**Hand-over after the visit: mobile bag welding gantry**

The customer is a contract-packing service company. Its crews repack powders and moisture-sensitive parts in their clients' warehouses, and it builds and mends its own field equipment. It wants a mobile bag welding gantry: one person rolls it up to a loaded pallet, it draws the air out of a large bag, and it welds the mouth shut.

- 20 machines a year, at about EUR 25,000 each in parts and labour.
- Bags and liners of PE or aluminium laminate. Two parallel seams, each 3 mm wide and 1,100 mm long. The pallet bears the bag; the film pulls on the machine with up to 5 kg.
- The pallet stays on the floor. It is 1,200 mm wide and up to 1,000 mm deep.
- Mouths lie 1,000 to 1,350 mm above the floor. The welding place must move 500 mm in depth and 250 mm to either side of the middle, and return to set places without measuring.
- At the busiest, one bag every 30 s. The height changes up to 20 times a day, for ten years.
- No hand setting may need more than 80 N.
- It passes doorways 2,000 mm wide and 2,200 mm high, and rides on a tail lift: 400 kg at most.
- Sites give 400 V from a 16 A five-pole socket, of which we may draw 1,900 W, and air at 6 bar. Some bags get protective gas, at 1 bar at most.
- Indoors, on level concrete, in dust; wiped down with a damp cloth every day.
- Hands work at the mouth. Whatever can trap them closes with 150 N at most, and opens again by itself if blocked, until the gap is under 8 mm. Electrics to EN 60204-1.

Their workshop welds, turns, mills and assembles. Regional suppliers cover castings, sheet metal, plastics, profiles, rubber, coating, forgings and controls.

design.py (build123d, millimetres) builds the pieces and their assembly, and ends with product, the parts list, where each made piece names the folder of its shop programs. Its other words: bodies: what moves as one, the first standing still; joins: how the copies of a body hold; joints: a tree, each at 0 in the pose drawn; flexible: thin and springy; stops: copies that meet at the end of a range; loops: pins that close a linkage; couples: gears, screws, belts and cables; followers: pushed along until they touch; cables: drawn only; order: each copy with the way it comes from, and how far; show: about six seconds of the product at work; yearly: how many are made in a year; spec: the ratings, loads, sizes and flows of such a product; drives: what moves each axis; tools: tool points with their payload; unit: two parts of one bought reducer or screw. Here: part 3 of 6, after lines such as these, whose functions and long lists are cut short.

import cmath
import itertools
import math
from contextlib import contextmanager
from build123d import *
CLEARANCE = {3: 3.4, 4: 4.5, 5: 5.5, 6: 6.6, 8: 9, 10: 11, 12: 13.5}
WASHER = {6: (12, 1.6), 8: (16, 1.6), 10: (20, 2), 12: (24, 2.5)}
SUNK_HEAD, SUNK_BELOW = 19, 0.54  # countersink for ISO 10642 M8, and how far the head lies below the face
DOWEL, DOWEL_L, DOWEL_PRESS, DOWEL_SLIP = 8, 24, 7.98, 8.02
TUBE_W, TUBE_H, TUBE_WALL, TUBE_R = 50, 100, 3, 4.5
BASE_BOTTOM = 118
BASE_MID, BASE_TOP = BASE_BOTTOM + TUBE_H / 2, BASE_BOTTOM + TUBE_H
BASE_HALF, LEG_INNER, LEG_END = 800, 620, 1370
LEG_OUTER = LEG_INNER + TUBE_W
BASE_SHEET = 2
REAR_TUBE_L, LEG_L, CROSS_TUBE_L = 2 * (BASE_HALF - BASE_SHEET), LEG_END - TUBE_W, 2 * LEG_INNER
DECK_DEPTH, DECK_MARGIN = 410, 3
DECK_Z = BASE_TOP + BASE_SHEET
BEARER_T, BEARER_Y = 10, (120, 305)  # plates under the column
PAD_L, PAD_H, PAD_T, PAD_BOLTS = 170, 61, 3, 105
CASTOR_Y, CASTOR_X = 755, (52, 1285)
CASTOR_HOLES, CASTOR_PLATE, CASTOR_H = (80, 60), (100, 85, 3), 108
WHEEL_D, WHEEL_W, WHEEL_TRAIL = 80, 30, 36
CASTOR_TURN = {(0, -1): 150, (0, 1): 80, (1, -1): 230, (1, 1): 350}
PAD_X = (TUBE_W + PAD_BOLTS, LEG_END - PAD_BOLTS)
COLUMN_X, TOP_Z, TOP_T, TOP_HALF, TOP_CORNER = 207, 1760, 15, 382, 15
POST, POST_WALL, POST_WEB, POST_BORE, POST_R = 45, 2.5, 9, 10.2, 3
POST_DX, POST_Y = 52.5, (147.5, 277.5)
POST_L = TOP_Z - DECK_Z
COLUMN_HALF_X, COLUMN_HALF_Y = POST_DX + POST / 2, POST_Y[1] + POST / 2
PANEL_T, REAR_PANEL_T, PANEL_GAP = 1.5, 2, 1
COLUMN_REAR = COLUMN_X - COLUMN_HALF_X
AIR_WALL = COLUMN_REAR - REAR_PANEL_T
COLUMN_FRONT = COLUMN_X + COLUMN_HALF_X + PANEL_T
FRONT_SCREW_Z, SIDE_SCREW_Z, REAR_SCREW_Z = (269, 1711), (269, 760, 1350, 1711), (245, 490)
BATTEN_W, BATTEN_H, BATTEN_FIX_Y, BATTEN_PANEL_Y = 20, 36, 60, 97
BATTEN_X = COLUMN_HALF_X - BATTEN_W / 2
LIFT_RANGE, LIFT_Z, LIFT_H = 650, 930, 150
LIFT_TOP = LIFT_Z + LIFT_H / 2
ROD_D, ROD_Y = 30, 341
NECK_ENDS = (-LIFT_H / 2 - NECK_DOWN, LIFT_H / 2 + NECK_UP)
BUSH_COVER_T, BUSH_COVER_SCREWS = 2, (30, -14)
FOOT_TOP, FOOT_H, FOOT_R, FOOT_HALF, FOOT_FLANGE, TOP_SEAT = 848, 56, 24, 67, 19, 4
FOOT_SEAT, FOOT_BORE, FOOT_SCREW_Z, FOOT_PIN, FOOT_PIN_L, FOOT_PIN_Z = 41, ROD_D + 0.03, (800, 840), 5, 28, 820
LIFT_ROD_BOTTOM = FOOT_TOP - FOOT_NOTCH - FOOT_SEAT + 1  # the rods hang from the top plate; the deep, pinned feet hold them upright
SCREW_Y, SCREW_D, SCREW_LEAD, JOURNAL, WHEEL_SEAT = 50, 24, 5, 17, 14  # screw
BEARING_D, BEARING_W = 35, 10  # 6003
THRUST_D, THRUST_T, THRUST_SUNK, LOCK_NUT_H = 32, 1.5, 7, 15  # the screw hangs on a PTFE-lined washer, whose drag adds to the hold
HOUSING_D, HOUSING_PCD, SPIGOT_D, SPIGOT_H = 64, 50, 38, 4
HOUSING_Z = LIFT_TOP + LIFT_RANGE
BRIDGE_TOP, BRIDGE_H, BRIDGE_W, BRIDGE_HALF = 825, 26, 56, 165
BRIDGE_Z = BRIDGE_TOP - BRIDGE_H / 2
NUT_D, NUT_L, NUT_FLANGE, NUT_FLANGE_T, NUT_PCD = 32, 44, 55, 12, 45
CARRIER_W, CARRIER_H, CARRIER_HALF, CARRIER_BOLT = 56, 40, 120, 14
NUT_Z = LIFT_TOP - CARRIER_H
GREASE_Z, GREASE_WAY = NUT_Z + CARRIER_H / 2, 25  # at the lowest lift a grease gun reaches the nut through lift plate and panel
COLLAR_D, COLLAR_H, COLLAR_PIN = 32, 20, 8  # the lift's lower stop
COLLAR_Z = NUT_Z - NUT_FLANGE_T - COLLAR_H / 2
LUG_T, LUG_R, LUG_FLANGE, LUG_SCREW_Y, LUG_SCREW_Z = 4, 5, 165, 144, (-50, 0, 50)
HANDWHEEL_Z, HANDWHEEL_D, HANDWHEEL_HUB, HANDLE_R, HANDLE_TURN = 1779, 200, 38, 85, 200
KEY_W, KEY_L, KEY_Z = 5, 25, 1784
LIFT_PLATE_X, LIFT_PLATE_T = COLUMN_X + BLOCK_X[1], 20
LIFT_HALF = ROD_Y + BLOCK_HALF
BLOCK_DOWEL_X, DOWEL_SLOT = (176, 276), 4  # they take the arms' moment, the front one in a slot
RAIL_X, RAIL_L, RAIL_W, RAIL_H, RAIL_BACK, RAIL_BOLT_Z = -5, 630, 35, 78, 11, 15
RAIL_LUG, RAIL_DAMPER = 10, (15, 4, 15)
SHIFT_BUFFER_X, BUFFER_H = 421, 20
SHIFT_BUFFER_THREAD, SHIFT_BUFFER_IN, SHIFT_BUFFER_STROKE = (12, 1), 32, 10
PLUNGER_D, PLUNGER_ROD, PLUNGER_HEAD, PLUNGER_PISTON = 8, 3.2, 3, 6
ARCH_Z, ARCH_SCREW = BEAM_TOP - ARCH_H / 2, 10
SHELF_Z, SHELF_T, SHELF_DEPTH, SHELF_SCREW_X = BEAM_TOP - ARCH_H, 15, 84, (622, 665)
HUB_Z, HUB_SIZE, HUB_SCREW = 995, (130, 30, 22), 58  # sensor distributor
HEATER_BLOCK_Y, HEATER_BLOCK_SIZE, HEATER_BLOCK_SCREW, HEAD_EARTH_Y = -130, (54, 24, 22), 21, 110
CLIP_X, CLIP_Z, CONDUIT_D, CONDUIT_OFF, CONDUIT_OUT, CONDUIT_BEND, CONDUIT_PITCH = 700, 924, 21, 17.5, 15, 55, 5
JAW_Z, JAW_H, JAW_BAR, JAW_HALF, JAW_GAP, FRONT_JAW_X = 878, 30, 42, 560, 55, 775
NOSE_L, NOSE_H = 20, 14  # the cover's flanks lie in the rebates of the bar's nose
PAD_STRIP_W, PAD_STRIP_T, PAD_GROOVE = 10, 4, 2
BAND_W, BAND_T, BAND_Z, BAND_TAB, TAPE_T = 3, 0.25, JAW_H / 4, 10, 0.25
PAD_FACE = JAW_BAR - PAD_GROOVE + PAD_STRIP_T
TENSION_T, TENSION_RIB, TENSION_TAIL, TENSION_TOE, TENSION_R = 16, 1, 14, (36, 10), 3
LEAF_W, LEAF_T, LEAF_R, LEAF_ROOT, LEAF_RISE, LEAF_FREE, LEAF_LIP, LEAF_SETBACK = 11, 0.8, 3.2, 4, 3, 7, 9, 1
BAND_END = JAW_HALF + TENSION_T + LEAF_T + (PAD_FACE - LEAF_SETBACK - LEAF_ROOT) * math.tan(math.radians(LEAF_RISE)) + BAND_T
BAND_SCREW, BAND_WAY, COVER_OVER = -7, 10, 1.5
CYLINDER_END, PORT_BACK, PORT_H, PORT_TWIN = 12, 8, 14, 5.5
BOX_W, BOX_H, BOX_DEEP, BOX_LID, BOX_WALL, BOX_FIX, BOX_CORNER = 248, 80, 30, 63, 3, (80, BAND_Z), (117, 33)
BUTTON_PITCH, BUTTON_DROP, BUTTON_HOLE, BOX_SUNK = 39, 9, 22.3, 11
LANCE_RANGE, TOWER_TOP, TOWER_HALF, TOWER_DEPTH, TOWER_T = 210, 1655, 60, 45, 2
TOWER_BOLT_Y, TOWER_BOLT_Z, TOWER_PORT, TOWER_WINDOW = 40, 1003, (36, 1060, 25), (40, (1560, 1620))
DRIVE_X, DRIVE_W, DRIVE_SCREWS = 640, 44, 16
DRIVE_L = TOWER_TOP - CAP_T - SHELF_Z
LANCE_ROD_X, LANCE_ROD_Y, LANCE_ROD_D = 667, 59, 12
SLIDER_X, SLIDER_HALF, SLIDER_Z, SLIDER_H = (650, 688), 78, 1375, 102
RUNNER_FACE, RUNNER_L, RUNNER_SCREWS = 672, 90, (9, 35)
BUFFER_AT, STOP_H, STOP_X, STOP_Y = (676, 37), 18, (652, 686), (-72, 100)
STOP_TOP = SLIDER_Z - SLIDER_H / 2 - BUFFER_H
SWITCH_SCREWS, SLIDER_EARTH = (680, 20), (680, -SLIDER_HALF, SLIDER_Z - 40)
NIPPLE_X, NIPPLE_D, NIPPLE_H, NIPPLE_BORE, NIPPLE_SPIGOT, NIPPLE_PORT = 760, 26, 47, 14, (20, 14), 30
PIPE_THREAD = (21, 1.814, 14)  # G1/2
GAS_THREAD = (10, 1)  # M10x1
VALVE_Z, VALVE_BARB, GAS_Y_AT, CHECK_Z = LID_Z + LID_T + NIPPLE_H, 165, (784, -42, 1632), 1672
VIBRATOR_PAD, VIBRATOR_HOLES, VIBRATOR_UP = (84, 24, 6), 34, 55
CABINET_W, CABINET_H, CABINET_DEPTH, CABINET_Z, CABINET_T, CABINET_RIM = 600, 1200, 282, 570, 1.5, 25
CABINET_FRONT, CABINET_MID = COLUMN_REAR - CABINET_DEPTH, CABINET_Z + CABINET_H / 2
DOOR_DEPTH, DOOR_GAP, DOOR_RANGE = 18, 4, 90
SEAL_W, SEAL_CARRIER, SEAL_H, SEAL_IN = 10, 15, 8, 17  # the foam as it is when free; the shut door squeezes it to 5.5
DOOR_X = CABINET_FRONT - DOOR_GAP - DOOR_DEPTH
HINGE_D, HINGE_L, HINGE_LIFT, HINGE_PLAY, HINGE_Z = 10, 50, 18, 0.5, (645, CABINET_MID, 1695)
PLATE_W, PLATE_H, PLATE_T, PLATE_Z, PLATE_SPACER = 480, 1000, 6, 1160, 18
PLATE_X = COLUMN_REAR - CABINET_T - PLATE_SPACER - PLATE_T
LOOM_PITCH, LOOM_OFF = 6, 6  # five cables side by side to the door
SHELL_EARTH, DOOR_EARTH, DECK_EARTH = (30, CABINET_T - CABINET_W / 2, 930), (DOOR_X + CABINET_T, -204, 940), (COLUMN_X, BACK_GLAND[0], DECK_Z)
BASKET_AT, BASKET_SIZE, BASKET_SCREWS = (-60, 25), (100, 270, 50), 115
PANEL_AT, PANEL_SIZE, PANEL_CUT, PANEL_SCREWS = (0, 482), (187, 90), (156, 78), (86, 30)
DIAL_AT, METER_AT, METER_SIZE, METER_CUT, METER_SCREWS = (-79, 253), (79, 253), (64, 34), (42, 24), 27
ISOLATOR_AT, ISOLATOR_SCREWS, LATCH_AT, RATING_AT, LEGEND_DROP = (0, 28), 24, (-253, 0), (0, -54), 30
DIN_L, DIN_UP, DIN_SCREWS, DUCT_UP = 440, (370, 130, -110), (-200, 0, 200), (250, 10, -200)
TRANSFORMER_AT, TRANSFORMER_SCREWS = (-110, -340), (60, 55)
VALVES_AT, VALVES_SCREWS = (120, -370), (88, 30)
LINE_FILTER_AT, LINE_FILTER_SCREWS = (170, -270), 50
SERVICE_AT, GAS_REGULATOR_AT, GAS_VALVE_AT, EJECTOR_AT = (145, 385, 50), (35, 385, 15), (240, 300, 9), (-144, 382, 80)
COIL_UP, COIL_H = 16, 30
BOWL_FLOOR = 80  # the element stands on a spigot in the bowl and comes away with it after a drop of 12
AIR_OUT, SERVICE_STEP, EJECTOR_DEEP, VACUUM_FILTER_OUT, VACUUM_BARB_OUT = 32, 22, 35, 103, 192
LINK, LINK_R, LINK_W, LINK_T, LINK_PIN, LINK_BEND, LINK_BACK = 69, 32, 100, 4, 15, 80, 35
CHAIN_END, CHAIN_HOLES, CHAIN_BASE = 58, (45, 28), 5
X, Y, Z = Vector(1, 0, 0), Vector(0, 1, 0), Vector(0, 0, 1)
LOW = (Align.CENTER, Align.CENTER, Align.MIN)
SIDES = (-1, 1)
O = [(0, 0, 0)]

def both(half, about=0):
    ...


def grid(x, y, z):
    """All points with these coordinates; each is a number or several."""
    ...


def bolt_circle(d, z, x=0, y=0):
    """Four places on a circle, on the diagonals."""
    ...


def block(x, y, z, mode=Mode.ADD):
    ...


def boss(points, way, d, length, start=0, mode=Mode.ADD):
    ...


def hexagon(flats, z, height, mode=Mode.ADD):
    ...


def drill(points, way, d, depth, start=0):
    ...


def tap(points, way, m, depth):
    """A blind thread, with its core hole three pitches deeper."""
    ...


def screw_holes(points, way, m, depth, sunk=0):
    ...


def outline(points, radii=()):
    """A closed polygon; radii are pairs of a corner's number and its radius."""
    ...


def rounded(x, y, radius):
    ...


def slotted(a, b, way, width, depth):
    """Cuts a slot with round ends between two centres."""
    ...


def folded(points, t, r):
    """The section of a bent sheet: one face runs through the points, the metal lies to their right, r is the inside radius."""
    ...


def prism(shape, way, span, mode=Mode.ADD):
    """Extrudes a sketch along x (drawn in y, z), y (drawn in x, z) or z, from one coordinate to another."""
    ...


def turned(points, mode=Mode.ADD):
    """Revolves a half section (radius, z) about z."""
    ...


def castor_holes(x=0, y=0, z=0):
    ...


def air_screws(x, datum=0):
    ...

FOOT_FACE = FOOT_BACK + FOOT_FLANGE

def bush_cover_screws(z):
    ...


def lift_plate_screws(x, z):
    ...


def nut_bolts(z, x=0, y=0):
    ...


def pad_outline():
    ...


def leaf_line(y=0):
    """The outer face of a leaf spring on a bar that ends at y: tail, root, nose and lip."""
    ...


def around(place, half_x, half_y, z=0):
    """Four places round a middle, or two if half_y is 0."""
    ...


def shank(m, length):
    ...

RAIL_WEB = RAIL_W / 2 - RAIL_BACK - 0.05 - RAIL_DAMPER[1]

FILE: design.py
def make_rail_middle():
    high, half = RAIL_H / 2, RAIL_W / 2
    with BuildPart() as middle:
        block(both(RAIL_L / 2), both(half - RAIL_BACK - 0.05), both(high - 6.05))
        for side in SIDES:
            block(both(RAIL_L / 2), both(half - 13.95), (side * high, side * (high - 10.05)), Mode.SUBTRACT)
            block((side * (RAIL_LUG + RAIL_DAMPER[0]), -side * RAIL_L / 2), (side * half, side * RAIL_WEB), both(RAIL_DAMPER[2] / 2), Mode.SUBTRACT)
    return middle.part


def rail_dampers():
    """One at each end of the two grooves in which the lugs run."""
    length, thick, _ = RAIL_DAMPER
    return [(side * x, side * (RAIL_WEB + thick / 2), 0) for side in SIDES for x in ((length - RAIL_L) / 2, RAIL_LUG + length / 2)]


def make_rail_damper():
    with BuildPart() as damper:
        Box(*RAIL_DAMPER)
    return damper.part


# ---------------------------------------------------------------- bought: pneumatics

def sockets(points, way, d, length):
    """Push-in fittings for tubes of diameter d."""
    boss(points, way, d + 5.5, length)
    drill(points, way, d + 0.2, 8, length - 8)


def cylinder_ports(size):
    return grid(size[2] / 2, both(PORT_TWIN), (-PORT_BACK, PORT_BACK - size[3]))


def cylinder_bolts_at(size):
    return grid(both(size[4] / 2), both(size[4] / 2), 0)


def make_cylinder(size):
    bore, _, side, length, _, m, rod, _, _ = size
    with BuildPart() as body:
        prism(rounded(both(side / 2), both(side / 2), 4), Z, (-length, 0))
        for way in SIDES:
            block(both(2.5), (way * side / 2, way * (side / 2 - 4)), (-length, 0), Mode.SUBTRACT)  # sensor slots
        sockets(cylinder_ports(size), X, 6, PORT_H)
        drill(O, -Z, rod + 0.06, CYLINDER_END)
        drill(O, -Z, bore, length - 2 * CYLINDER_END, CYLINDER_END)
        drill(cylinder_bolts_at(size), -Z, *((m, 16) if m > 4 else (CLEARANCE[m], length)))
    return body.part


def make_piston(size):
    bore, stroke, _, length, _, _, rod, m, out = size
    with BuildPart() as piston:
        boss(O, -Z, bore - 0.06, length - stroke - 2 * CYLINDER_END, CYLINDER_END + stroke)
        boss(O, -Z, rod, out + CYLINDER_END + stroke, -out)
        tap([(0, 0, out)], -Z, m, 14)
    return piston.part


RUNNER_LOW = SLIDER_Z - RUNNER_L / 2 - SHELF_Z
DRIVE_PORTS = grid((-12, 2), TOWER_PORT[0], 25)
DRIVE_VALVES = ((-20, 10), (DRIVE_W / 2, 44), (4, 20))  # check valve and regulator under the two ports
DRIVE_VENT = (DRIVE_VALVES[0][1], sum(DRIVE_VALVES[1]) / 2, sum(DRIVE_VALVES[2]) / 2)  # in their front face, open to a finger


def drive_screws(z):
    return grid(both(DRIVE_SCREWS), both(DRIVE_SCREWS), z)


def make_rodless_cylinder():
    half, top = DRIVE_W / 2, RUNNER_LOW + RUNNER_L + LANCE_RANGE
    with BuildPart() as barrel:
        prism(rounded(both(half), both(half), 3), Z, (0, DRIVE_L))
        for side in SIDES:
            block(both(3), (side * half, side * (half - 3)), (50, DRIVE_L - 20), Mode.SUBTRACT)
        drill(O, Z, 25, top - 50, 50)
        block((0, half), both(3), (50, top), Mode.SUBTRACT)
        block(*DRIVE_VALVES)
        tap([DRIVE_VENT], -X, 5, 6)
        boss(DRIVE_PORTS, -Y, 11, TOWER_PORT[0] - half)
        sockets([(x, y, z - 6) for x, y, z in DRIVE_PORTS], Z, 6, 24)
        tap(drive_screws(0), Z, 5, 12)
        tap(drive_screws(DRIVE_L), -Z, 5, 12)
    return barrel.part


def make_vent_valve():
    """Its button lets out the air that the check valve shuts in below the lance's piston."""
    with BuildPart() as valve:
        hexagon(8, 0, 4)
        boss(O, Z, 7, 10)
        shank(5, 5)
    return valve.part


RUNNER_HOLES = grid(RUNNER_FACE - DRIVE_X, both(RUNNER_SCREWS[0]), both(RUNNER_SCREWS[1]))


def make_runner():
    with BuildPart() as runner:
        boss(O, Z, 24.9, RUNNER_L, -RUNNER_L / 2)
        block((0, DRIVE_W / 2 + 1), both(2.9), both(RUNNER_L / 2))
        block((DRIVE_W / 2 + 0.5, RUNNER_FACE - DRIVE_X), both(16), both(RUNNER_L / 2))
        drill(RUNNER_HOLES, -X, 5, 9.5)
    return runner.part


def make_buffer(d, m, length):
    with BuildPart() as buffer:
        boss(O, Z, d, BUFFER_H)
        boss(O, -Z, m, length)
    return buffer.part


def make_shift_buffer():
    """A shock absorber's body with its lock nut; its face is the fixed stop."""
    with BuildPart() as body:
        boss(O, Z, SHIFT_BUFFER_THREAD[0], SHIFT_BUFFER_IN + BUFFER_H, -SHIFT_BUFFER_IN)
        hexagon(14, 0, 5)
        drill([(0, 0, BUFFER_H)], -Z, PLUNGER_D + 0.4, PLUNGER_HEAD + 0.5)
        drill(O, Z, PLUNGER_ROD + 0.06, BUFFER_H)
        drill(O, -Z, PLUNGER_D + 0.06, SHIFT_BUFFER_STROKE + PLUNGER_PISTON + 1)
    return body.part


def make_shift_plunger():
    tip = BUFFER_H + SHIFT_BUFFER_STROKE
    with BuildPart() as plunger:
        boss(O, -Z, PLUNGER_D, PLUNGER_PISTON)
        boss(O, Z, PLUNGER_ROD, tip)
        boss([(0, 0, tip)], -Z, PLUNGER_D, PLUNGER_HEAD)
    return plunger.part


def make_clamp_lever():
    with BuildPart() as lever:
        shank(6, STOP_X[1] - LANCE_ROD_X - LANCE_ROD_D / 2 + 1)
        turned([(0, 0), (5, 0), (5, 5), (7.5, 5), (7, 24), (0, 25)])
        prism(outline([(0, 13), (46, 26), (48, 32), (0, 23)], [(1, 2), (2, 2)]), Y, both(4.5))
    return lever.part


def hose_clip(place):
    """A worm-drive clip round the hose on a tail."""
    with Locations(place):
        Cylinder(13, 9)
        with Locations((-14, 0, 0)):
            Cylinder(4.5, 22, rotation=(90, 0, 0))

def make_coaxial_valve():
    with BuildPart() as valve:
        hexagon(27, 0, 14)
        hexagon(32, 18, 19)
        turned([(0, 0), (12, 0), (12, 37), (26, 37), (26, 58), (24, 60), (24, 106), (21, 110), (0, 110)])
        hexagon(32, 110, 18)
        boss(O, Z, 19, VALVE_BARB)
        block((15, 42), both(21), (42, 106))
        boss([(42, 0, 90)], X, 13, 25)
        sockets([(60, 0, 90)], Z, 6, 20)
        boss([(42, 0, 62)], X, 11, 4)
        drill(grid(42, both(14), (62, 90)), -X, 4.2, 8)
        hose_clip(Pos(0, 0, VALVE_BARB - 15))
        drill(O, Z, NIPPLE_BORE, VALVE_BARB)
        drill(O, Z, PIPE_THREAD[0], PIPE_THREAD[2] + 1)
    return valve.part


def make_gas_elbow():
    with BuildPart() as elbow:
        shank(GAS_THREAD[0], 6)
        hexagon(14, 0, 6)
        boss(O, Z, 15, 19, 6)
        sockets([(0, 0, 17)], X, 10, 28)
    return elbow.part


def make_gas_fork():
    with BuildPart() as fork:
        sockets(O, -Z, 10, 22)
        block(both(7.5), both(8), (-3, 6))
        sockets(grid(0, both(8.5), 2), Z, 10, 20)
    return fork.part


def make_check_valve():
    with BuildPart() as valve:
        turned([(5.1, 0), (7.5, 0), (7.5, 8), (9, 10), (9, 42), (7.5, 44), (7.5, 52), (5.1, 52)])
    return valve.part


def make_filter_cartridge():
    with BuildPart() as cartridge:
        boss(O, -Z, 44, 110)
        drill(O, -Z, NIPPLE_SPIGOT[0], 10)
        drill(O, -Z, 36, 95, 10)
    return cartridge.part


def make_vibrator():
    with BuildPart() as body:
        block(both(42), both(10), (0, 7))
        prism(outline([(-25, 7), (25, 7), (25, 38), (13, 52), (-13, 52), (-25, 38)]), Y, both(10))
        screw_holes(grid(both(VIBRATOR_HOLES), 0, 0), Z, 5, 7)
        drill([(0, -10, 28)], Y, 26, 20)
        boss([(-11, 0, 50), (11, 0, 50)], Z, 12, 24)
        sockets([(-11, 0, 68)], Y, 6, 22)
    return body.part


def make_vibrator_insert():
    """The ball race between its two end caps."""
    with BuildPart() as insert:
        boss([(0, -10, 28)], Y, 26, 20)
        for side in SIDES:
            boss([(0, 10 * side, 28)], Y * side, 27, 1.5)
    return insert.part


def air_taps(place):
    return grid(both(place[2]), 0, 0)


def armature_tube(x):
    boss([(x, COIL_UP, AIR_OUT)], Y, 9, COIL_H - 2)
    boss([(x, COIL_UP, AIR_OUT)], Y, 8, COIL_H + 6)


def make_service_unit():
    """Filter regulator and dump valve; like all wall and door units it is drawn face up."""
    axis = [(-SERVICE_STEP, 0, AIR_OUT)]
    with BuildPart() as unit:
        block(both(2 * SERVICE_STEP), (-24, 16), both(20, AIR_OUT))
        for side in SIDES:
            block((side * 2 * SERVICE_STEP, side * 57), both(15), (0, AIR_OUT + 16))
        sockets([(-57, 0, AIR_OUT)], -X, 10, 16)
        sockets([(49, 15, AIR_OUT)], Y, 10, 16)
        boss(axis, -Y, 36, 112)
        fillet(unit.faces().sort_by(Axis.Y)[0].edges(), 12)
        boss(axis, -Y, 10, 128)
        for ends in ((-34, -50), (-68, -94)):  # sight slots
            slotted(*grid(-SERVICE_STEP, ends, AIR_OUT + 18), -Z, 6, 2)
        boss(axis, Y, 38, 34)
        boss(axis, Y, 12, 60)
        boss(axis, Y, 16, 4, 56)
        armature_tube(SERVICE_STEP)
        drill([(-SERVICE_STEP, -8, AIR_OUT + 20)], -Z, 9.7, 9)
        tap(air_taps(SERVICE_AT), Z, 5, 10)
    return unit.part


def make_gas_regulator():
    with BuildPart() as unit:
        prism(rounded(both(27), (-26, 14), 4), Z, (0, AIR_OUT + 20))
        boss([(0, 0, AIR_OUT)], Y, 46, 34)
        boss([(0, 0, AIR_OUT)], Y, 12, 60)
        boss([(0, 0, AIR_OUT)], Y, 16, 4, 56)
        for side in SIDES:
            boss([(0, -10, AIR_OUT)], X * side, 15, 46)
            sockets([(side * 38, -10, AIR_OUT)], Y * side, 10, 26)
        drill([(0, -8, AIR_OUT + 20)], -Z, 9.7, 9)
        tap(air_taps(GAS_REGULATOR_AT), Z, 5, 10)
    return unit.part


def make_regulator_knob():
    with BuildPart() as knob:
        turned([(6, 0), (18, 0), (17, 40), (15, 42), (0, 42), (0, 26), (8, 26), (8, 22), (6, 22)])
    return knob.part


def make_gauge():
    with BuildPart() as gauge:
        boss(O, -Z, 9.7, 8)
        turned([(0, 0), (7, 0), (7, 5), (20, 5), (20, 27), (18, 27), (18, 25), (0, 25)])
    return gauge.part


def make_valve_coil():
    with BuildPart() as coil:
        prism(rounded(both(17), (-15, 24), 3), Z, (0, COIL_H))
        drill(O, Z, 9.1, COIL_H)
        block(both(12), (24, 46), (4, COIL_H))
        sockets([(0, 35, COIL_H)], Z, 6, 16)
    return coil.part


def make_gas_valve():
    with BuildPart() as valve:
        block(both(17), both(16), (0, AIR_OUT + 16))
        armature_tube(0)
        boss([(0, 0, AIR_OUT)], X, 15, 52)
        sockets([(44, 0, AIR_OUT)], -Y, 10, 22)
        sockets([(-17, 0, AIR_OUT)], -X, 10, 14)
        tap(air_taps(GAS_VALVE_AT), Z, 5, 10)
    return valve.part


def make_ejector():
    with BuildPart() as ejector:
        prism(rounded(both(97), both(31), 3), Z, (0, EJECTOR_DEEP))
        drill([(0, 0, EJECTOR_DEEP)], -Z, 26.4, 16)
        boss([(48, 0, EJECTOR_DEEP)], Z, 16, 4)
        sockets([(48, 0, EJECTOR_DEEP)], Z, 4, 14)
        sockets([(80, 0, EJECTOR_DEEP)], Z, 8, 18)
        tap(air_taps(EJECTOR_AT), Z, 5, 10)
    return ejector.part


def make_silencer():
    with BuildPart() as silencer:
        with BuildSketch(), Locations((0, -14)):
            SlotOverall(72, 40, rotation=90)
        extrude(amount=85)
        fillet(silencer.faces().sort_by(Axis.Z)[-1].edges(), 6)
        drill([(0, -24, 85)], -Z, 14, 20)
    return silencer.part


def make_vacuum_filter():
    middle = VACUUM_FILTER_OUT - EJECTOR_DEEP
    with BuildPart() as head:
        boss(O, -Z, 26.4, 14)
        boss(O, Z, 38, middle + 45)
        boss([(0, -38, middle)], Y, 68, 62)
    return head.part


def make_filter_bowl():
    with BuildPart() as bowl:
        turned([(28, 0), (34, 0), (34, -14), (31, -14), (30, -BOWL_FLOOR), (27, -BOWL_FLOOR - 3), (0, -BOWL_FLOOR - 3), (0, -BOWL_FLOOR), (27, -BOWL_FLOOR)])
        boss([(0, 0, -BOWL_FLOOR)], Z, 34, 6)
        with PolarLocations(34, 12), Locations((0, 0, -14)):
            Box(3, 3, 14, align=LOW)
    return bowl.part


def make_hose_elbow():
    out = VACUUM_BARB_OUT - VACUUM_FILTER_OUT - 45
    with BuildPart() as elbow:
        hexagon(34, 0, 12)
        boss(O, Z, 31, out + 14)
        fillet(elbow.faces().sort_by(Axis.Z)[-1].edges(), 10)
        boss([(0, 0, out)], Y, 30, 46)
        boss([(0, 0, out)], Y, 19, 78)
        hose_clip(Plane((0, 63, out), x_dir=-X, z_dir=Y))
        drill([(0, 0, out)], Y, 15, 78)
    return elbow.part


# ---------------------------------------------------------------- bought: heater, controls and cable ways

def make_jaw_pad():
    with BuildPart() as pad:
        prism(pad_outline(), Z, both(PAD_STRIP_W / 2))
    return pad.part


def make_band():
    """The origin is the bar's. The ends are coppered, fall back from the seam's plane to the leaf springs, and widen to tabs."""
    far, seated = [*leaf_line(JAW_HALF), (PAD_FACE, JAW_HALF)], JAW_HALF + TENSION_T + LEAF_T
    with BuildPart() as band:
        prism(folded([(x, -y) for x, y in far] + far[::-1], BAND_T, LEAF_R + LEAF_T), Z, both(BAND_W / 2))
        for side in SIDES:
            block((far[0][0], 0), (side * seated, side * (seated + BAND_T)), both(BAND_TAB / 2))
        screw_holes([(BAND_SCREW, -BAND_END, 0)], Y, 4, 2 * BAND_END)
    return band.part


def make_band_cover():
    """It runs out past the springs' noses, so that no bare band faces the other jaw."""
    front, high, edge = PAD_FACE + BAND_T + TAPE_T, NOSE_H / 2 + TAPE_T, PAD_STRIP_W / 2 + TAPE_T
    upper = [(JAW_BAR - NOSE_L + 1, high), (JAW_BAR + TAPE_T, high), (front, edge + 0.5)]
    with BuildPart() as cover:
        prism(folded(upper + [(x, -z) for x, z in upper[::-1]], TAPE_T, TAPE_T), Y, both(BAND_END + COVER_OVER))
    return cover.part


def box_corners(z):
    return grid(both(BOX_CORNER[0]), both(BOX_CORNER[1]), z)


def box_shell(height, floor):
    prism(rounded(both(BOX_W / 2), both(BOX_H / 2), 5), Z, (0, height))
    prism(rounded(both(BOX_W / 2 - BOX_WALL), both(BOX_H / 2 - BOX_WALL), 2), Z, (floor, floor + height - BOX_WALL), Mode.SUBTRACT)
    boss(box_corners(0), Z, 11, height)


def make_button_box():
    with BuildPart() as box:
        box_shell(BOX_DEEP, BOX_WALL)
        tap(box_corners(BOX_DEEP), -Z, 4, 12)
        screw_holes(grid(both(BOX_FIX[0]), both(BOX_FIX[1]), 0), Z, 5, BOX_WALL)
        drill([(BOX_W / 2, 0, CONDUIT_OUT)], -X, 20, BOX_W)
        chamfer(box.faces().sort_by(Axis.Z)[-1].outer_wire().edges(), 1)
    return box.part


def make_blanking_plug():
    with BuildPart() as plug:
        boss(O, Z, 24, 2.5)
        block(both(6), both(0.8), (1, 2.5), Mode.SUBTRACT)
        boss(O, -Z, 20, 6)
    return plug.part


BUTTONS = grid([k * BUTTON_PITCH for k in range(-2, 3)], -BUTTON_DROP, BOX_LID)


def make_button_lid():
    with BuildPart() as lid:
        box_shell(BOX_LID, 0)
        screw_holes(box_corners(BOX_LID), -Z, 4, BOX_LID, sunk=BOX_SUNK)
        drill(BUTTONS, -Z, BUTTON_HOLE, BOX_WALL)
    return lid.part


def make_button_holder():
    """Bezel, legend holder and contact block."""
    with BuildPart() as holder:
        prism(rounded(both(15), (-15, 36), 6), Z, (0, 1.5))
        turned([(0, 0), (14.8, 0), (14, 9), (11.5, 9), (11.5, 5), (0, 5)])
        boss(O, -Z, BUTTON_HOLE - 0.1, BOX_WALL)
        block(both(15), both(18), (-BOX_WALL - 40, -BOX_WALL))
    return holder.part


def make_button():
    with BuildPart() as button:
        boss(O, Z, 22, 5)
        fillet(button.faces().sort_by(Axis.Z)[-1].edges(), 1.5)
    return button.part


def make_stop_button():
    with BuildPart() as button:
        revolve(Plane.XZ * outline([(0, 0), (11, 0), (11, 22), (14, 22), (19, 25), (19, 38), (0, 41)], [(5, 5)]), Axis.Z)
    return button.part


def make_gland(thread):
    with BuildPart() as gland:
        boss(O, -Z, 20, thread)
        hexagon(24, 0, 5)
        boss(O, Z, 21, 27)
        fillet(gland.faces().sort_by(Axis.Z)[-1].edges(), 4)
        hexagon(24, 10, 11)
        drill(O, Z, 13, 27 + thread, -thread)
    return gland.part


def make_grommet(hole, t):
    r = hole / 2
    with BuildPart() as grommet:
        turned([(r - 3, -2), (r + 3, -2), (r + 3, 0), (r, 0), (r, t), (r + 3, t), (r + 3, t + 2), (r - 3, t + 2)])
    return grommet.part


def make_conduit():
    """From the clip on the arch bar to below the clip on the post; it lies in the plane y = 0."""
    x = FRONT_JAW_X + CONDUIT_OUT
    with BuildPart() as conduit:
        with BuildLine(Plane.XZ) as way:
            FilletPolyline((CLIP_X - 15, ARCH_Z), (x, ARCH_Z), (x, CLIP_Z - 20), radius=CONDUIT_BEND)
        path = way.wire()
        start = Plane(path @ 0, z_dir=path % 0)
        with BuildSketch(start):
            Circle(CONDUIT_D / 2 - 1.5)
        sweep(path=path)
        ribs = [(k + 0.5) * CONDUIT_PITCH / path.length for k in range(int(path.length / CONDUIT_PITCH))]
        with Locations(*[Plane(path @ share, z_dir=path % share) for share in ribs]):
            Cylinder(CONDUIT_D / 2, CONDUIT_PITCH / 2)
        with BuildSketch(start):
            Circle(CONDUIT_D / 2 - 2.5)
        sweep(path=path, mode=Mode.SUBTRACT)
    return conduit.part


def make_conduit_clip():
    with BuildPart() as clip:
        block(both(6), both(13), (0, CONDUIT_OFF + 4))
        drill([(-6, 0, CONDUIT_OFF)], X, CONDUIT_D, 12)
        screw_holes([(0, 0, CONDUIT_OFF)], -Z, 4, CONDUIT_OFF, sunk=CONDUIT_OFF - 4)
    return clip.part


HUB_PORTS = grid([(k - 3) * 14 for k in range(7)], 0, HUB_SIZE[2])


def make_sensor_distributor():
    wide, high, deep = HUB_SIZE
    with BuildPart() as hub:
        prism(rounded(both(wide / 2), both(high / 2), 4), Z, (0, 6))
        block(both(HUB_SCREW - 7), both(high / 2), (0, deep))
        boss(HUB_PORTS, Z, 10, 8)
        screw_holes(grid(both(HUB_SCREW), 0, 0), Z, 4, 6)
    return hub.part


HEATER_PORTS = grid(both(8), (7, 0, -7), HEATER_BLOCK_SIZE[2])  # for each pole: feed, front jaw, rear jaw
SENSE_PORTS = grid(0, (7, -7), HEATER_BLOCK_SIZE[2])


def make_heater_block():
    wide, high, deep = HEATER_BLOCK_SIZE
    with BuildPart() as body:
        prism(rounded(both(wide / 2), both(high / 2), 3), Z, (0, 6))
        block(both(HEATER_BLOCK_SCREW - 6), both(high / 2), (0, deep))
        drill(HEATER_PORTS + SENSE_PORTS, -Z, 6, 4)
        screw_holes(grid(both(HEATER_BLOCK_SCREW), 0, 0), Z, 4, 6)
    return body.part


def make_safety_switch():
    low = STOP_TOP - SLIDER_Z
    with BuildPart() as switch:
        prism(rounded(both(15), (low + 18, 19), 4), Z, (0, 31))
        screw_holes(grid(0, both(SWITCH_SCREWS[1] / 2), 31), -Z, 4, 31, sunk=4.5)
        boss([(0, low, 15)], Y, 10, 20)  # the plunger, pressed in by the stop
    return switch.part


def make_switch_plug():
    with BuildPart() as plug:
        turned([(0, 0), (13, 0), (13, 9), (8, 10), (8, 24), (10, 24), (10, 36), (8, 37), (7, 62), (2.7, 62), (2.7, 50), (0, 50)])
    return plug.part


def make_mains_plug():
    with BuildPart() as plug:
        turned([(6.7, 0), (17, 0), (19, 26), (27, 40), (29, 92), (32, 92), (32, 102), (28, 102), (28, 140), (25, 140), (25, 104), (0, 104), (0, 20), (6.7, 20)])
        with PolarLocations(13, 5), Locations((0, 0, 104)):
            Cylinder(2.5, 30, align=LOW)
    return plug.part


def make_operator_panel():
    (wide, high), (cut_w, cut_h) = PANEL_SIZE, PANEL_CUT
    with BuildPart() as panel:
        prism(rounded(both(wide / 2), both(high / 2), 4), Z, (0, 9))
        chamfer(panel.faces().sort_by(Axis.Z)[-1].edges(), 2)
        block(both(76), both(37), (8, 9), Mode.SUBTRACT)
        block(both(cut_w / 2 - 1), both(cut_h / 2 - 1), (-45, 0))
        with Locations(grid([-48 + 17.5 * k for k in range(5)], (-28, -11), 8) + grid((45, 62), [-28 + 18 * k for k in range(4)], 8)):
            Box(14, 13, 0.8, align=LOW)
        drill(around((0, 0), *PANEL_SCREWS), Z, 4, 6)
    return panel.part


def make_plate(wide, high):
    """A display's window or a blank sign."""
    with BuildPart() as plate:
        prism(rounded(both(wide / 2), both(high / 2), 1), Z, (0, 0.8))
    return plate.part


def make_dial():
    with BuildPart() as dial:
        turned([(0, -30), (10, -30), (10, -10), (11, -10), (11, 0), (15, 0), (15, 7), (11, 9), (10, 22), (0, 22)])
    return dial.part


def make_meter():
    with BuildPart() as meter:
        block(both(METER_SIZE[0] / 2), both(METER_SIZE[1] / 2), (0, 7))
        block(both(METER_CUT[0] / 2 + 2), both(METER_CUT[1] / 2), (5, 7), Mode.SUBTRACT)
        block(both(METER_CUT[0] / 2 - 1), both(METER_CUT[1] / 2 - 1), (-35, 0))
        drill(around((0, 0), METER_SCREWS, 0), Z, 4, 6)
    return meter.part


def make_isolator_front():
    with BuildPart() as front:
        prism(rounded(both(33), both(33), 5), Z, (0, 11))
        boss(O, Z, 62, 20)
        drill(around((0, 0), ISOLATOR_SCREWS, ISOLATOR_SCREWS), Z, 4, 9)
    return front.part


def make_isolator_handle():
    with BuildPart() as handle:
        turned([(0, 0), (28, 0), (27, 9), (0, 9)])
        prism(outline([(-27, 0), (27, 0), (25, 24), (-25, 24)], [(2, 5), (3, 5)]), Y, both(6))
    return handle.part


def make_isolator():
    with BuildPart() as switch:
        prism(rounded(both(30), both(30), 3), Z, (-3, 0))
        block(both(19), both(26), (-70, 0))
        boss(O, Z, 8, CABINET_T)
        screw_holes(around((0, 0), ISOLATOR_SCREWS, ISOLATOR_SCREWS), -Z, 4, 3)
    return switch.part


LATCH_DEEP = DOOR_DEPTH + DOOR_GAP + CABINET_T


def make_latch_housing():
    with BuildPart() as housing:
        prism(rounded(both(15), both(21), 5), Z, (0, 7))
        boss(O, -Z, 22, LATCH_DEEP - 2)
        drill(O, Z, 12.1, 40, -30)
        drill(O, Z, 17, 5, 2)
    return housing.part


def make_latch_spindle():
    with BuildPart() as spindle:
        turned([(0, 4), (8, 4), (8, 2.05), (6, 2.05), (6, 1.95 - LATCH_DEEP), (8, 1.95 - LATCH_DEEP), (8, -LATCH_DEEP), (0, -LATCH_DEEP)])
        block(both(3.5), both(3.5), (4, 7))
        block(both(4), both(4), (-LATCH_DEEP - 2.8, -LATCH_DEEP))
        tap([(0, 0, -LATCH_DEEP - 2.8)], Z, 5, 10)
    return spindle.part


def make_latch_tongue():
    with BuildPart() as tongue:
        prism(rounded((-16, 9), both(9), 4), Z, (-3, 0))
        prism(folded([(-14, -4), (-5, 0), (5, 0), (14, -4)], 3, 3), X, (-28, -12))  # its ramps draw the door onto the seal
        block(both(4.03), both(4.03), (-3, 0), Mode.SUBTRACT)
    return tongue.part


def make_loom_clamp():
    with BuildPart() as clamp:
        block(both(10), both(2.5 * LOOM_PITCH + 3), (0, 2 * LOOM_OFF - 1))
        block(both(10), both(2.5 * LOOM_PITCH), both(2.5, LOOM_OFF), Mode.SUBTRACT)
    return clamp.part


def make_hinge_half(pin):
    """The flag of the half with the pin is welded to the cabinet, the other one to the door."""
    way = 1 if pin else -1
    with BuildPart() as half:
        boss(O, -Z * way, HINGE_D, HINGE_L / 2)
        if pin:
            block((0, HINGE_D / 2 + HINGE_PLAY), (-2, HINGE_D / 2), (-HINGE_L / 2, 0))
            boss(O, Z, 6, HINGE_LIFT)
        else:
            block((-14, 0), (CABINET_T - HINGE_D / 2, 2 * CABINET_T - HINGE_D / 2), (0, HINGE_L / 2))
            drill(O, Z, 6.1, HINGE_LIFT + 2)
    return half.part


def make_seal_frame(start, high):
    span = (-CABINET_T - start - high, -CABINET_T - start)
    half = (CABINET_W / 2 - SEAL_IN, CABINET_H / 2 - SEAL_IN)
    with BuildPart() as seal:
        prism(rounded(both(half[0]), both(half[1]), SEAL_W + 6), Z, span)
        prism(rounded(both(half[0] - SEAL_W), both(half[1] - SEAL_W), 6), Z, span, Mode.SUBTRACT)
    return seal.part


def make_din_rail():
    with BuildPart() as rail:
        prism(outline([(-13.5, 0), (13.5, 0), (13.5, 6.5), (17.5, 6.5), (17.5, 7.5), (12.5, 7.5), (12.5, 1), (-12.5, 1), (-12.5, 7.5),
                       (-17.5, 7.5), (-17.5, 6.5), (-13.5, 6.5)]), X, both(DIN_L / 2))
        screw_holes(grid(DIN_SCREWS, 0, 0), Z, 5, 1)
    return rail.part


def make_din_unit(wide, high, deep):
    with BuildPart() as unit:
        block(both(wide / 2), both(high / 2), (3, 0.65 * deep))
        block(both(wide / 2), both(22.5), (3, deep))
        block(both(wide / 2), both(17), (3, 7.5), Mode.SUBTRACT)
        block(both(wide / 2), both(17.55), (6.45, 7.5), Mode.SUBTRACT)
    return unit.part


def make_duct():
    with BuildPart() as duct:
        block(both(DIN_L / 2), both(20), (0, 60))
        block(both(DIN_L / 2), both(18), (2, 60), Mode.SUBTRACT)
        with GridLocations(20, 0, DIN_L // 20 - 1, 1), Locations((0, 0, 12)):
            Box(10, 40, 48, align=LOW, mode=Mode.SUBTRACT)
        screw_holes(grid(both(DIN_SCREWS[2]), 0, 0), Z, 5, 2)
    return duct.part


def footed(screws):
    """A flange with a screw at each corner or end."""
    prism(rounded(both(screws[0] + 9), both(max(screws[1] + 9, 25)), 3), Z, (0, 3))
    screw_holes(around((0, 0), *screws), Z, 5, 3)


def make_transformer():
    with BuildPart() as transformer:
        footed(TRANSFORMER_SCREWS)
        block(both(75), both(30), (3, 128))
        prism(rounded(both(48), both(62), 16), Z, (28, 103))
        block(both(50), both(14), (128, 150))
    return transformer.part


VALVE_PORTS = grid([(k - 4) * 17 for k in range(9)], -22, (25, 45))
PORT_TUBES = {**dict.fromkeys((0, 1, 2, 3, 4, 5, 6, 8, 10, 12), 6), 14: 8, 16: 10}  # the other ports are plugged
ZONE_PORTS = grid((-70, -55, -40, -25), 22, 30)  # 6 bar out to a press valve and back in, for the jaw and for the clamp
REGULATED = (2, 8)  # the lance's and the blow-back's slices have regulator plates


def make_valve_terminal():
    with BuildPart() as terminal:
        footed(VALVES_SCREWS)
        block(both(80), both(22), (3, 58))
        with GridLocations(17, 0, 9, 1), Locations((0, 8, 58)):
            Box(16, 70, 32, align=LOW)
        for k, d in PORT_TUBES.items():
            sockets([VALVE_PORTS[k]], -Y, d, 14)
        sockets(ZONE_PORTS, Y, 6, 14)
        for k in REGULATED:
            boss([(VALVE_PORTS[2 * k][0], -27, 74)], -Y, 14, 18)
        sockets([(-80, 0, 35)], -X, 10, 16)
        boss([(80, 0, 35)], X, 16, 30)  # exhaust silencer
    return terminal.part


def make_line_filter():
    with BuildPart() as unit:
        footed((LINE_FILTER_SCREWS, 0))
        block(both(40), both(24), (3, 45))
    return unit.part


def make_wire_basket():
    wide, length, deep = BASKET_SIZE
    with BuildPart() as basket:
        hoop = [(-wide / 2, -2), (-wide / 2, -deep), (wide / 2, -deep), (wide / 2, -2)]
        for k in range(4):
            prism(folded(hoop, 3.5, 4), Y, both(1.75, (k - 1.5) * (length - 10) / 3))
        boss([(x, -length / 2, z) for x in both(wide / 2) for z in (-4, -26)] + grid(both(wide / 4), -length / 2, -deep), Y, 4, length)
        for y in both(BASKET_SCREWS):
            block(both(wide / 2), both(8, y), (-6, 0))
            drill([(0, y, 0)], -Z, 5, 6)
    return basket.part


def link_plates(shape, outer, inner):
    """The side plates of an energy chain: an outer one with its eye and an inner one with its pin, at these x."""
    face, step = LINK_W / 2, LINK_W / 2 - LINK_T
    back = step - LINK_T - 0.4
    prism(shape, Y, (back, face))
    for x in outer:
        drill([(x, back, 0)], Y, 2 * LINK_R + 1, step - back)
        boss([(x, step, 0)], Y, 2 * LINK_R, LINK_T)
        drill([(x, step, 0)], Y, LINK_PIN + 0.4, LINK_T)
    for x in inner:
        drill([(x, back + LINK_T, 0)], Y, 2 * LINK_R + 1, face - back)
        boss([(x, back, 0)], Y, 2 * LINK_R, LINK_T)
        boss([(x, back, 0)], Y, LINK_PIN, face - back - 1.5)
    mirror(about=Plane.XZ)
    return back


LINK_NOTCH = [round(LINK_R * math.tan(math.radians(angle / 2)) + 0.3, 1) for angle in (LINK_BEND, LINK_BACK)]


def make_chain_link():
    """z points to the inside of the bend."""
    inside, outside = LINK_NOTCH
    corners = [(0, 0), (outside, -LINK_R), (LINK - outside, -LINK_R), (LINK, 0), (LINK - inside, LINK_R), (inside, LINK_R)]
    with BuildPart() as link:
        back = link_plates(outline(corners), [LINK], [0])
        block(both(7, LINK / 2), both(back), (LINK_R - 4, LINK_R))
        block(both(14, LINK / 2), both(back), (-LINK_R, 4 - LINK_R))
        with Locations(grid(LINK / 2, both(LINK_W / 2), 7 - LINK_R)):
            Box(16, 1, 3, mode=Mode.SUBTRACT)
    return link.part


def make_chain_end(pins):
    notch = LINK_NOTCH[0]
    with BuildPart() as end:
        shape = outline([(0, 0), (notch, -LINK_R), (CHAIN_END, -LINK_R), (CHAIN_END, 0), (notch, LINK_R)])
        back = link_plates(shape, *(([], [0]) if pins else ([0], [])))
        block((LINK_R + 2, CHAIN_END), both(back), (-LINK_R, CHAIN_BASE - LINK_R))
        screw_holes(grid(CHAIN_HOLES[0], both(CHAIN_HOLES[1]), -LINK_R), Z, 6, CHAIN_BASE)
    return end.part


# ---------------------------------------------------------------- where the copies stand, and in which order they go on

PLACES, BODIES, JOINS, STEPS = {}, {"frame": []}, [], [[]]
FASTENERS = {}
OUTWARD = [-Y, Y]
SHAKEN = ("screw", "jaw", "clamp", "lance", "latch")


def at(x, y, z, up=Z, ahead=None):
    """The place of a piece: its origin, and where its z and x axes point."""
    return Location(Plane((x, y, z), x_dir=(X if abs(up.X) < 0.5 else Y) if ahead is None else ahead, z_dir=up))


def each(points, up=Z, ahead=None):
    return [at(*point, up, ahead) for point in points]


def pair(x, y, z, about=Z):
    """The far copy as drawn, the near one turned half round about z or x."""
    return [at(x, -y, z, Z, -X) if about == Z else at(x, -y, z, -Z, X), at(x, y, z)]


def on(place, points):
    return [tuple((place * Pos(*point)).position) for point in points]


def facing_back(x, y, z):
    return at(x, y, z, -X, -Y)


def lay(piece, body, places):
    names = []
    for place in places if isinstance(places, list) else [places]:
        PLACES.setdefault(piece, []).append(place)
        names.append(f"{piece}-{len(PLACES[piece])}")
    BODIES.setdefault(body, []).extend(names)
    return names


def put(names, come=Z, travel=80):
    """come: a direction, one for each copy, a path of moves, or how it is worked in."""
    if isinstance(come, str):
        STEPS[-1] += [{"put": [name], "in_place": come} for name in names]
    elif isinstance(come, list):
        for name, way in zip(names, come):
            put([name], way, travel)
    elif isinstance(come, tuple):
        STEPS[-1].append({"put": names, "path": [list(move) for move in come]})
    else:
        STEPS[-1].append({"put": names, "from": list(come), "travel": travel})
    return names


def fit(piece, body, places, come=Z, travel=80):
    return put(lay(piece, body, places), come, travel)


def screws(kind, m, length, body, points, way, path=None, locked=False):
    """way: where the shanks point. Screws that turn, shake or take knocks have a locking patch."""
    name = f"{'Locked ' + kind.lower() if locked or body in SHAKEN else kind} M{m}x{length}"
    FASTENERS[name] = (kind, m, length)
    return fit(name, body, each(points, -way), path or -way, length + 2)


def join(how, names, *others):
    JOINS.extend([name, other, how] for name in names for other in others)
    return names


@contextmanager
def aside(name, come=Z, travel=80):
    STEPS.append([])
    yield
    steps = STEPS.pop()
    STEPS[-1].append({"group": name, "steps": steps})
    put(["@" + name], come, travel)


def copies(piece, shape):
    return [place * shape for place in PLACES[piece]]


def glands(body, points, up, thick):
    fit("Gland", body, each(points, up), up, 20)
    fit("Gland nut", body, each([tuple(Vector(p) - up * thick) for p in points], -up), -up, 12)


def earth(body, place, up, metal, path=None):
    """A welded stud; the wire's ring lug goes under the washer."""
    join("weld", fit("Earth stud", body, at(*place, up), path or up, 10), metal)
    for name, height in (("Earth washer", 2), ("Nut", 2 + WASHER[8][1])):
        fit(name, body, at(*(Vector(place) + up * height), up), path or up, 20)


def build_base():
    rear, = fit("Rear tube", "frame", at(TUBE_W / 2, 0, BASE_MID, Z, Y))
    legs = join("weld", fit("Leg", "frame", each(grid(TUBE_W + LEG_L / 2, both(LEG_INNER + TUBE_W / 2), BASE_MID)), X), rear)
    cross, = join("weld", fit("Cross tube", "frame", at(DECK_DEPTH - TUBE_W / 2, 0, BASE_MID, Z, Y), Z, 120), *legs)
    join("weld", fit("Deck bearer", "frame", each(grid(COLUMN_X, both(sum(BEARER_Y) / 2), BASE_TOP - BEARER_T))), rear, cross)
    deck, = join("weld", fit("Deck", "frame", at(COLUMN_X, 0, BASE_TOP)), rear, cross, *legs)
    for side, leg in zip(SIDES, legs):
        out, up, pad_z = Y * side, Z * side, BASE_BOTTOM + PAD_H
        join("weld", fit("Tube cap", "frame", at(TUBE_W / 2, side * REAR_TUBE_L / 2, BASE_MID, out), out), rear)
        nose, = join("weld", fit("Tip nose", "frame", at(LEG_END, side * BASE_HALF, BASE_MID, up), X), leg)
        plates = fit("Tip plate", "frame", each(grid(LEG_END, side * BASE_HALF, both(TUBE_H / 2 - BASE_SHEET / 2, BASE_MID - side * BASE_SHEET / 2)), up), out, 200)
        wall, = join("weld", fit("Tip side", "frame", at(LEG_END, side * BASE_HALF, BASE_MID, up), out, 140), leg)
        join("weld", plates, nose, wall, leg)
        hands = ["Castor pad left", "Castor pad right"][::side]
        join("weld", fit(hands[0], "frame", at(LEG_END, side * LEG_OUTER, pad_z)), leg, wall)
        join("weld", fit(hands[1], "frame", at(TUBE_W, side * LEG_OUTER, pad_z, Z, -X)), leg, rear)
    earth("frame", (TUBE_W / 2, -CASTOR_Y, BASE_TOP), Z, rear)
    earth("frame", DECK_EARTH, Z, deck)
    for (end, side), turn in CASTOR_TURN.items():
        y, name = side * CASTOR_Y, f"{('rear', 'front')[end]} {'near' if side < 0 else 'far'}"
        fit("Pad block", "frame", at(PAD_X[end], y, BASE_BOTTOM), -Z)
        swivel = at(CASTOR_X[end], y, CASTOR_H) * Rot(0, 0, turn)
        axle = swivel * Pos(-WHEEL_TRAIL, 0, WHEEL_D / 2 - CASTOR_H)
        with aside(name + " castor", -Z):
            put(lay("Castor top", "frame", at(CASTOR_X[end], y, CASTOR_H)) + lay("Castor fork", name + " fork", swivel) + lay("Castor wheel", name + " wheel", axle))
            fit(("Rear castor plate", "Front castor plate")[end], "frame", at(PAD_X[end], y, CASTOR_H))
            fit("Nut", "frame", each(castor_holes(CASTOR_X[end], y, CASTOR_H - CASTOR_PLATE[2]), -Z), [-X, -X, X, X], 40)
            screws("Sunk screw", 8, 20, "frame", castor_holes(CASTOR_X[end], y, BASE_BOTTOM - SUNK_BELOW), -Z, locked=True)
        screws("Flange bolt", 8, 70, "frame", castor_holes(PAD_X[end], y, BASE_BOTTOM + PAD_H), -Z)
        CASTORS.append((name, swivel, axle))


def build_air_service():
    wall = lambda place, right=0, up=0, out=0: facing_back(AIR_WALL - out, place[0] - right, place[1] + up)
    x = AIR_WALL - AIR_OUT
    dials = (SERVICE_AT[0] + SERVICE_STEP, GAS_REGULATOR_AT[0])
    put(lay("Service unit", "frame", wall(SERVICE_AT)) + lay("Air knob", "frame", at(x, dials[0], SERVICE_AT[1] + 34)), -X)
    put(lay("Gas regulator", "frame", wall(GAS_REGULATOR_AT)) + lay("Gas knob", "frame", at(x, dials[1], GAS_REGULATOR_AT[1] + 34)), -X)
    fit("Gas valve", "frame", wall(GAS_VALVE_AT), -X)
    put(lay("Ejector", "frame", wall(EJECTOR_AT)) + lay("Silencer", "frame", wall(EJECTOR_AT, -58, 0, EJECTOR_DEEP)), -X)
    screws("Button screw", 5, 10, "frame", air_screws(COLUMN_REAR), -X)
    fit("Gauge", "frame", [facing_back(x - 20, y, SERVICE_AT[1] - 8) for y in dials], -X, 20)
    for y, z in ((SERVICE_AT[0] - SERVICE_STEP, SERVICE_AT[1]), GAS_VALVE_AT[:2]):
        fit("Valve coil", "frame", at(x, y, z + COIL_UP, Z, Y), Z, 40)
        fit("Coil nut", "frame", at(x, y, z + COIL_UP + COIL_H), Z, 10)
    bowl = at(AIR_WALL - VACUUM_FILTER_OUT, EJECTOR_AT[0], EJECTOR_AT[1] - 38)
    put(lay("Vacuum filter", "frame", wall(EJECTOR_AT, out=EJECTOR_DEEP)) + lay("Filter bowl", "frame", bowl) + lay("Filter element", "frame", bowl * Pos(0, 0, -BOWL_FLOOR))
        + lay("Hose elbow", "frame", wall(EJECTOR_AT, out=VACUUM_FILTER_OUT + 45)), -X, 30)

def build_column():
    rear, front = both(POST_DX, COLUMN_X)
    under, post_tops = BASE_TOP - BEARER_T, [*both(POST_Y[0]), *both(POST_Y[1])]
    fit("Middle post", "frame", each(grid(rear, both(POST_Y[0]), DECK_Z)))
    fit("Corner post", "frame", pair(rear, POST_Y[1], DECK_Z))
    screws("Washer bolt", 12, 40, "frame", grid(rear, post_tops, under), Z)
    with aside("screw bridge", X):
        bridge, = fit("Screw bridge", "frame", at(COLUMN_X, 0, BRIDGE_Z))
        seat_at = at(COLUMN_X, SCREW_Y, BRIDGE_TOP - BEARING_W)
        join("press", put(lay("Bearing outer ring", "frame", seat_at) + lay("Bearing inner ring", "screw", seat_at))[:1], bridge)
    screws("Cap screw", 6, 60, "frame", grid(rear + POST / 2 + BRIDGE_W - 5.5, both(POST_Y[0]), BRIDGE_Z), -X)
    hub, radial = at(COLUMN_X, SCREW_Y, 0) * Rot(0, 0, HANDLE_TURN), X.rotate(Axis.Z, HANDLE_TURN)
    with aside("lead screw"):
        spindle, _ = put(lay("Lead screw", "screw", hub) + lay("Lead nut", "lift", at(COLUMN_X, SCREW_Y, NUT_Z)))
        fit("Nut carrier", "lift", at(COLUMN_X, 0, NUT_Z + CARRIER_H / 2), Z, 870)
        screws("Cap screw", 6, 25, "lift", nut_bolts(NUT_Z - NUT_FLANGE_T, COLUMN_X, SCREW_Y), Z)
        fit("Grease nipple", "lift", at(COLUMN_X + CARRIER_W / 2, SCREW_Y, GREASE_Z, X), X, 20)
        fit("Screw collar", "screw", hub * Pos(0, 0, COLLAR_Z), -Z, 150)
        join("press", fit("Spring pin", "screw", each(on(hub, [(-COLLAR_D / 2, 0, COLLAR_Z)]), radial, Z), radial, 40), spindle)
    fit("Middle post", "frame", each(grid(front, both(POST_Y[0]), DECK_Z)), X)
    fit("Corner post", "frame", pair(front, POST_Y[1], DECK_Z), X)
    screws("Washer bolt", 12, 40, "frame", grid(front, post_tops, under), Z)
    lug_screws = lambda x, y: grid(x, y, [LIFT_Z + z for z in LUG_SCREW_Z])
    for side, name in zip(SIDES, ("near", "far")):
        with aside(name + " lug", X, 130):
            lug, = fit("Lift lug", "lift", pair(COLUMN_X, CARRIER_HALF, LIFT_Z, X)[side > 0])
            join("weld", fit("Weld nut", "lift", each(lug_screws(LIFT_PLATE_X - LUG_T, side * LUG_SCREW_Y), -X), -X, 10), lug)
        screws("Hex bolt", 8, 20, "lift", grid(both(CARRIER_BOLT, COLUMN_X), side * (CARRIER_HALF + LUG_T), LIFT_TOP - CARRIER_H / 2), -Y * side)
    fit("Batten", "frame", at(COLUMN_X + BATTEN_X, 0, DECK_Z + BATTEN_H / 2), X)
    screws("Washer bolt", 6, 16, "frame", grid(COLUMN_X + BATTEN_X, both(BATTEN_FIX_Y), BASE_TOP), Z)
    with aside("rear panel", -X):
        fit("Rear panel", "frame", at(AIR_WALL, 0, DECK_Z))
        build_air_service()
    screws("Panel screw", 6, 10, "frame", grid(AIR_WALL, both(POST_Y[1]), REAR_SCREW_Z), X)
    for side, name in zip(SIDES, ("Side cover near", "Side cover far")):
        out = Y * side
        fit(name, "frame", at(COLUMN_X, 0, DECK_Z), out, 190)
        screws("Panel screw", 6, 10, "frame", grid(COLUMN_FRONT, side * POST_Y[0], FRONT_SCREW_Z), -X)
        screws("Panel screw", 6, 10, "frame", grid(rear, side * (COLUMN_HALF_Y + PANEL_T), SIDE_SCREW_Z), -out)
        foot = fit("Rod foot", "frame", pair(COLUMN_X, ROD_Y, FOOT_TOP)[side > 0], out)
        screws("Cap screw", 6, 30, "frame", grid((rear, front), side * (ROD_Y + FOOT_FACE), FOOT_SCREW_Z), -out, locked=True)
        join("press", fit("Foot pin", "frame", each(grid((rear, front), side * (ROD_Y + FOOT_FACE - 1), FOOT_PIN_Z), -out), out, 40), *foot)
        fit("Lift rod", "frame", at(COLUMN_X, side * ROD_Y, LIFT_ROD_BOTTOM))
        with aside(f"{name.split()[-1]} lift block", Z, 935):
            place = at(COLUMN_X, side * ROD_Y, LIFT_Z)
            holder, = fit("Lift block", "lift", place)
            for end, up in zip(NECK_ENDS, (-Z, Z)):
                fit("Lift bush", "lift", at(COLUMN_X, side * ROD_Y, LIFT_Z + end, -up), up)
                fit("Bush cover", "lift", place * Pos(0, 0, end + up.Z * BUSH_COVER_T / 2), up)
                screws("Button screw", 5, 10, "lift", on(place, bush_cover_screws(end + up.Z * BUSH_COVER_T)), -up)
            join("press", fit("Dowel", "lift", each(grid(BLOCK_DOWEL_X, side * (LIFT_HALF - DOWEL_L / 2), LIFT_Z), out), out), holder)
    with aside("bearing housing", Z, 170):
        seat_at = at(COLUMN_X, SCREW_Y, HOUSING_Z)
        housing, = fit("Bearing housing", "frame", seat_at)
        join("press", put(lay("Bearing outer ring", "frame", seat_at) + lay("Bearing inner ring", "screw", seat_at), -Z)[:1], housing)
    join("press", ["Bearing inner ring-1", "Bearing inner ring-2"], spindle)
    fit("Thrust washer", "frame", at(COLUMN_X, SCREW_Y, TOP_Z - THRUST_SUNK))
    fit("Lock nut", "screw", at(COLUMN_X, SCREW_Y, TOP_Z - THRUST_SUNK + THRUST_T))
    top = TOP_Z + TOP_T
    with aside("top plate"):
        fit("Top plate", "frame", at(COLUMN_X, 0, TOP_Z))
        fit("Batten", "frame", at(COLUMN_X + BATTEN_X, 0, TOP_Z - BATTEN_H / 2, -Z), -Z)
        screws("Cap screw", 6, 20, "frame", grid(COLUMN_X + BATTEN_X, both(BATTEN_FIX_Y), top - 6.5), -Z)
    screws("Washer bolt", 12, 45, "frame", grid((rear, front), post_tops, top), -Z)
    screws("Washer bolt", 12, 35, "frame", grid(COLUMN_X, both(ROD_Y), top), -Z)
    screws("Button screw", 6, 25, "frame", bolt_circle(HOUSING_PCD, top, COLUMN_X, SCREW_Y), -Z)
    fit("Key", "screw", hub * Pos(WHEEL_SEAT / 2 - 3 + KEY_W / 2, 0, KEY_Z), radial, 10)
    fit("Handwheel", "screw", hub * Pos(0, 0, HANDWHEEL_Z))
    fit("Hub washer", "screw", hub * Pos(0, 0, HANDWHEEL_Z + 36))
    screws("Button screw", 6, 16, "screw", [(COLUMN_X, SCREW_Y, HANDWHEEL_Z + 38)], -Z)
    fit("Centre panel", "frame", at(COLUMN_FRONT - PANEL_T, 0, DECK_Z + POST_L / 2), X)
    screws("Panel screw", 6, 10, "frame", grid(COLUMN_FRONT, both(BATTEN_PANEL_Y), (DECK_Z + BATTEN_H / 2, TOP_Z - BATTEN_H / 2)), -X)
    face = LIFT_PLATE_X + LIFT_PLATE_T - 9
    fit("Lift plate", "lift", at(LIFT_PLATE_X, 0, LIFT_Z), X)
    screws("Cap screw", 8, 25, "lift", lift_plate_screws(face, LIFT_Z), -X)
    screws("Cap screw", 6, 20, "lift", lug_screws(face, both(LUG_SCREW_Y)), -X)


PLATE = facing_back(PLATE_X, 0, PLATE_Z)
DOOR = facing_back(DOOR_X, 0, CABINET_MID)
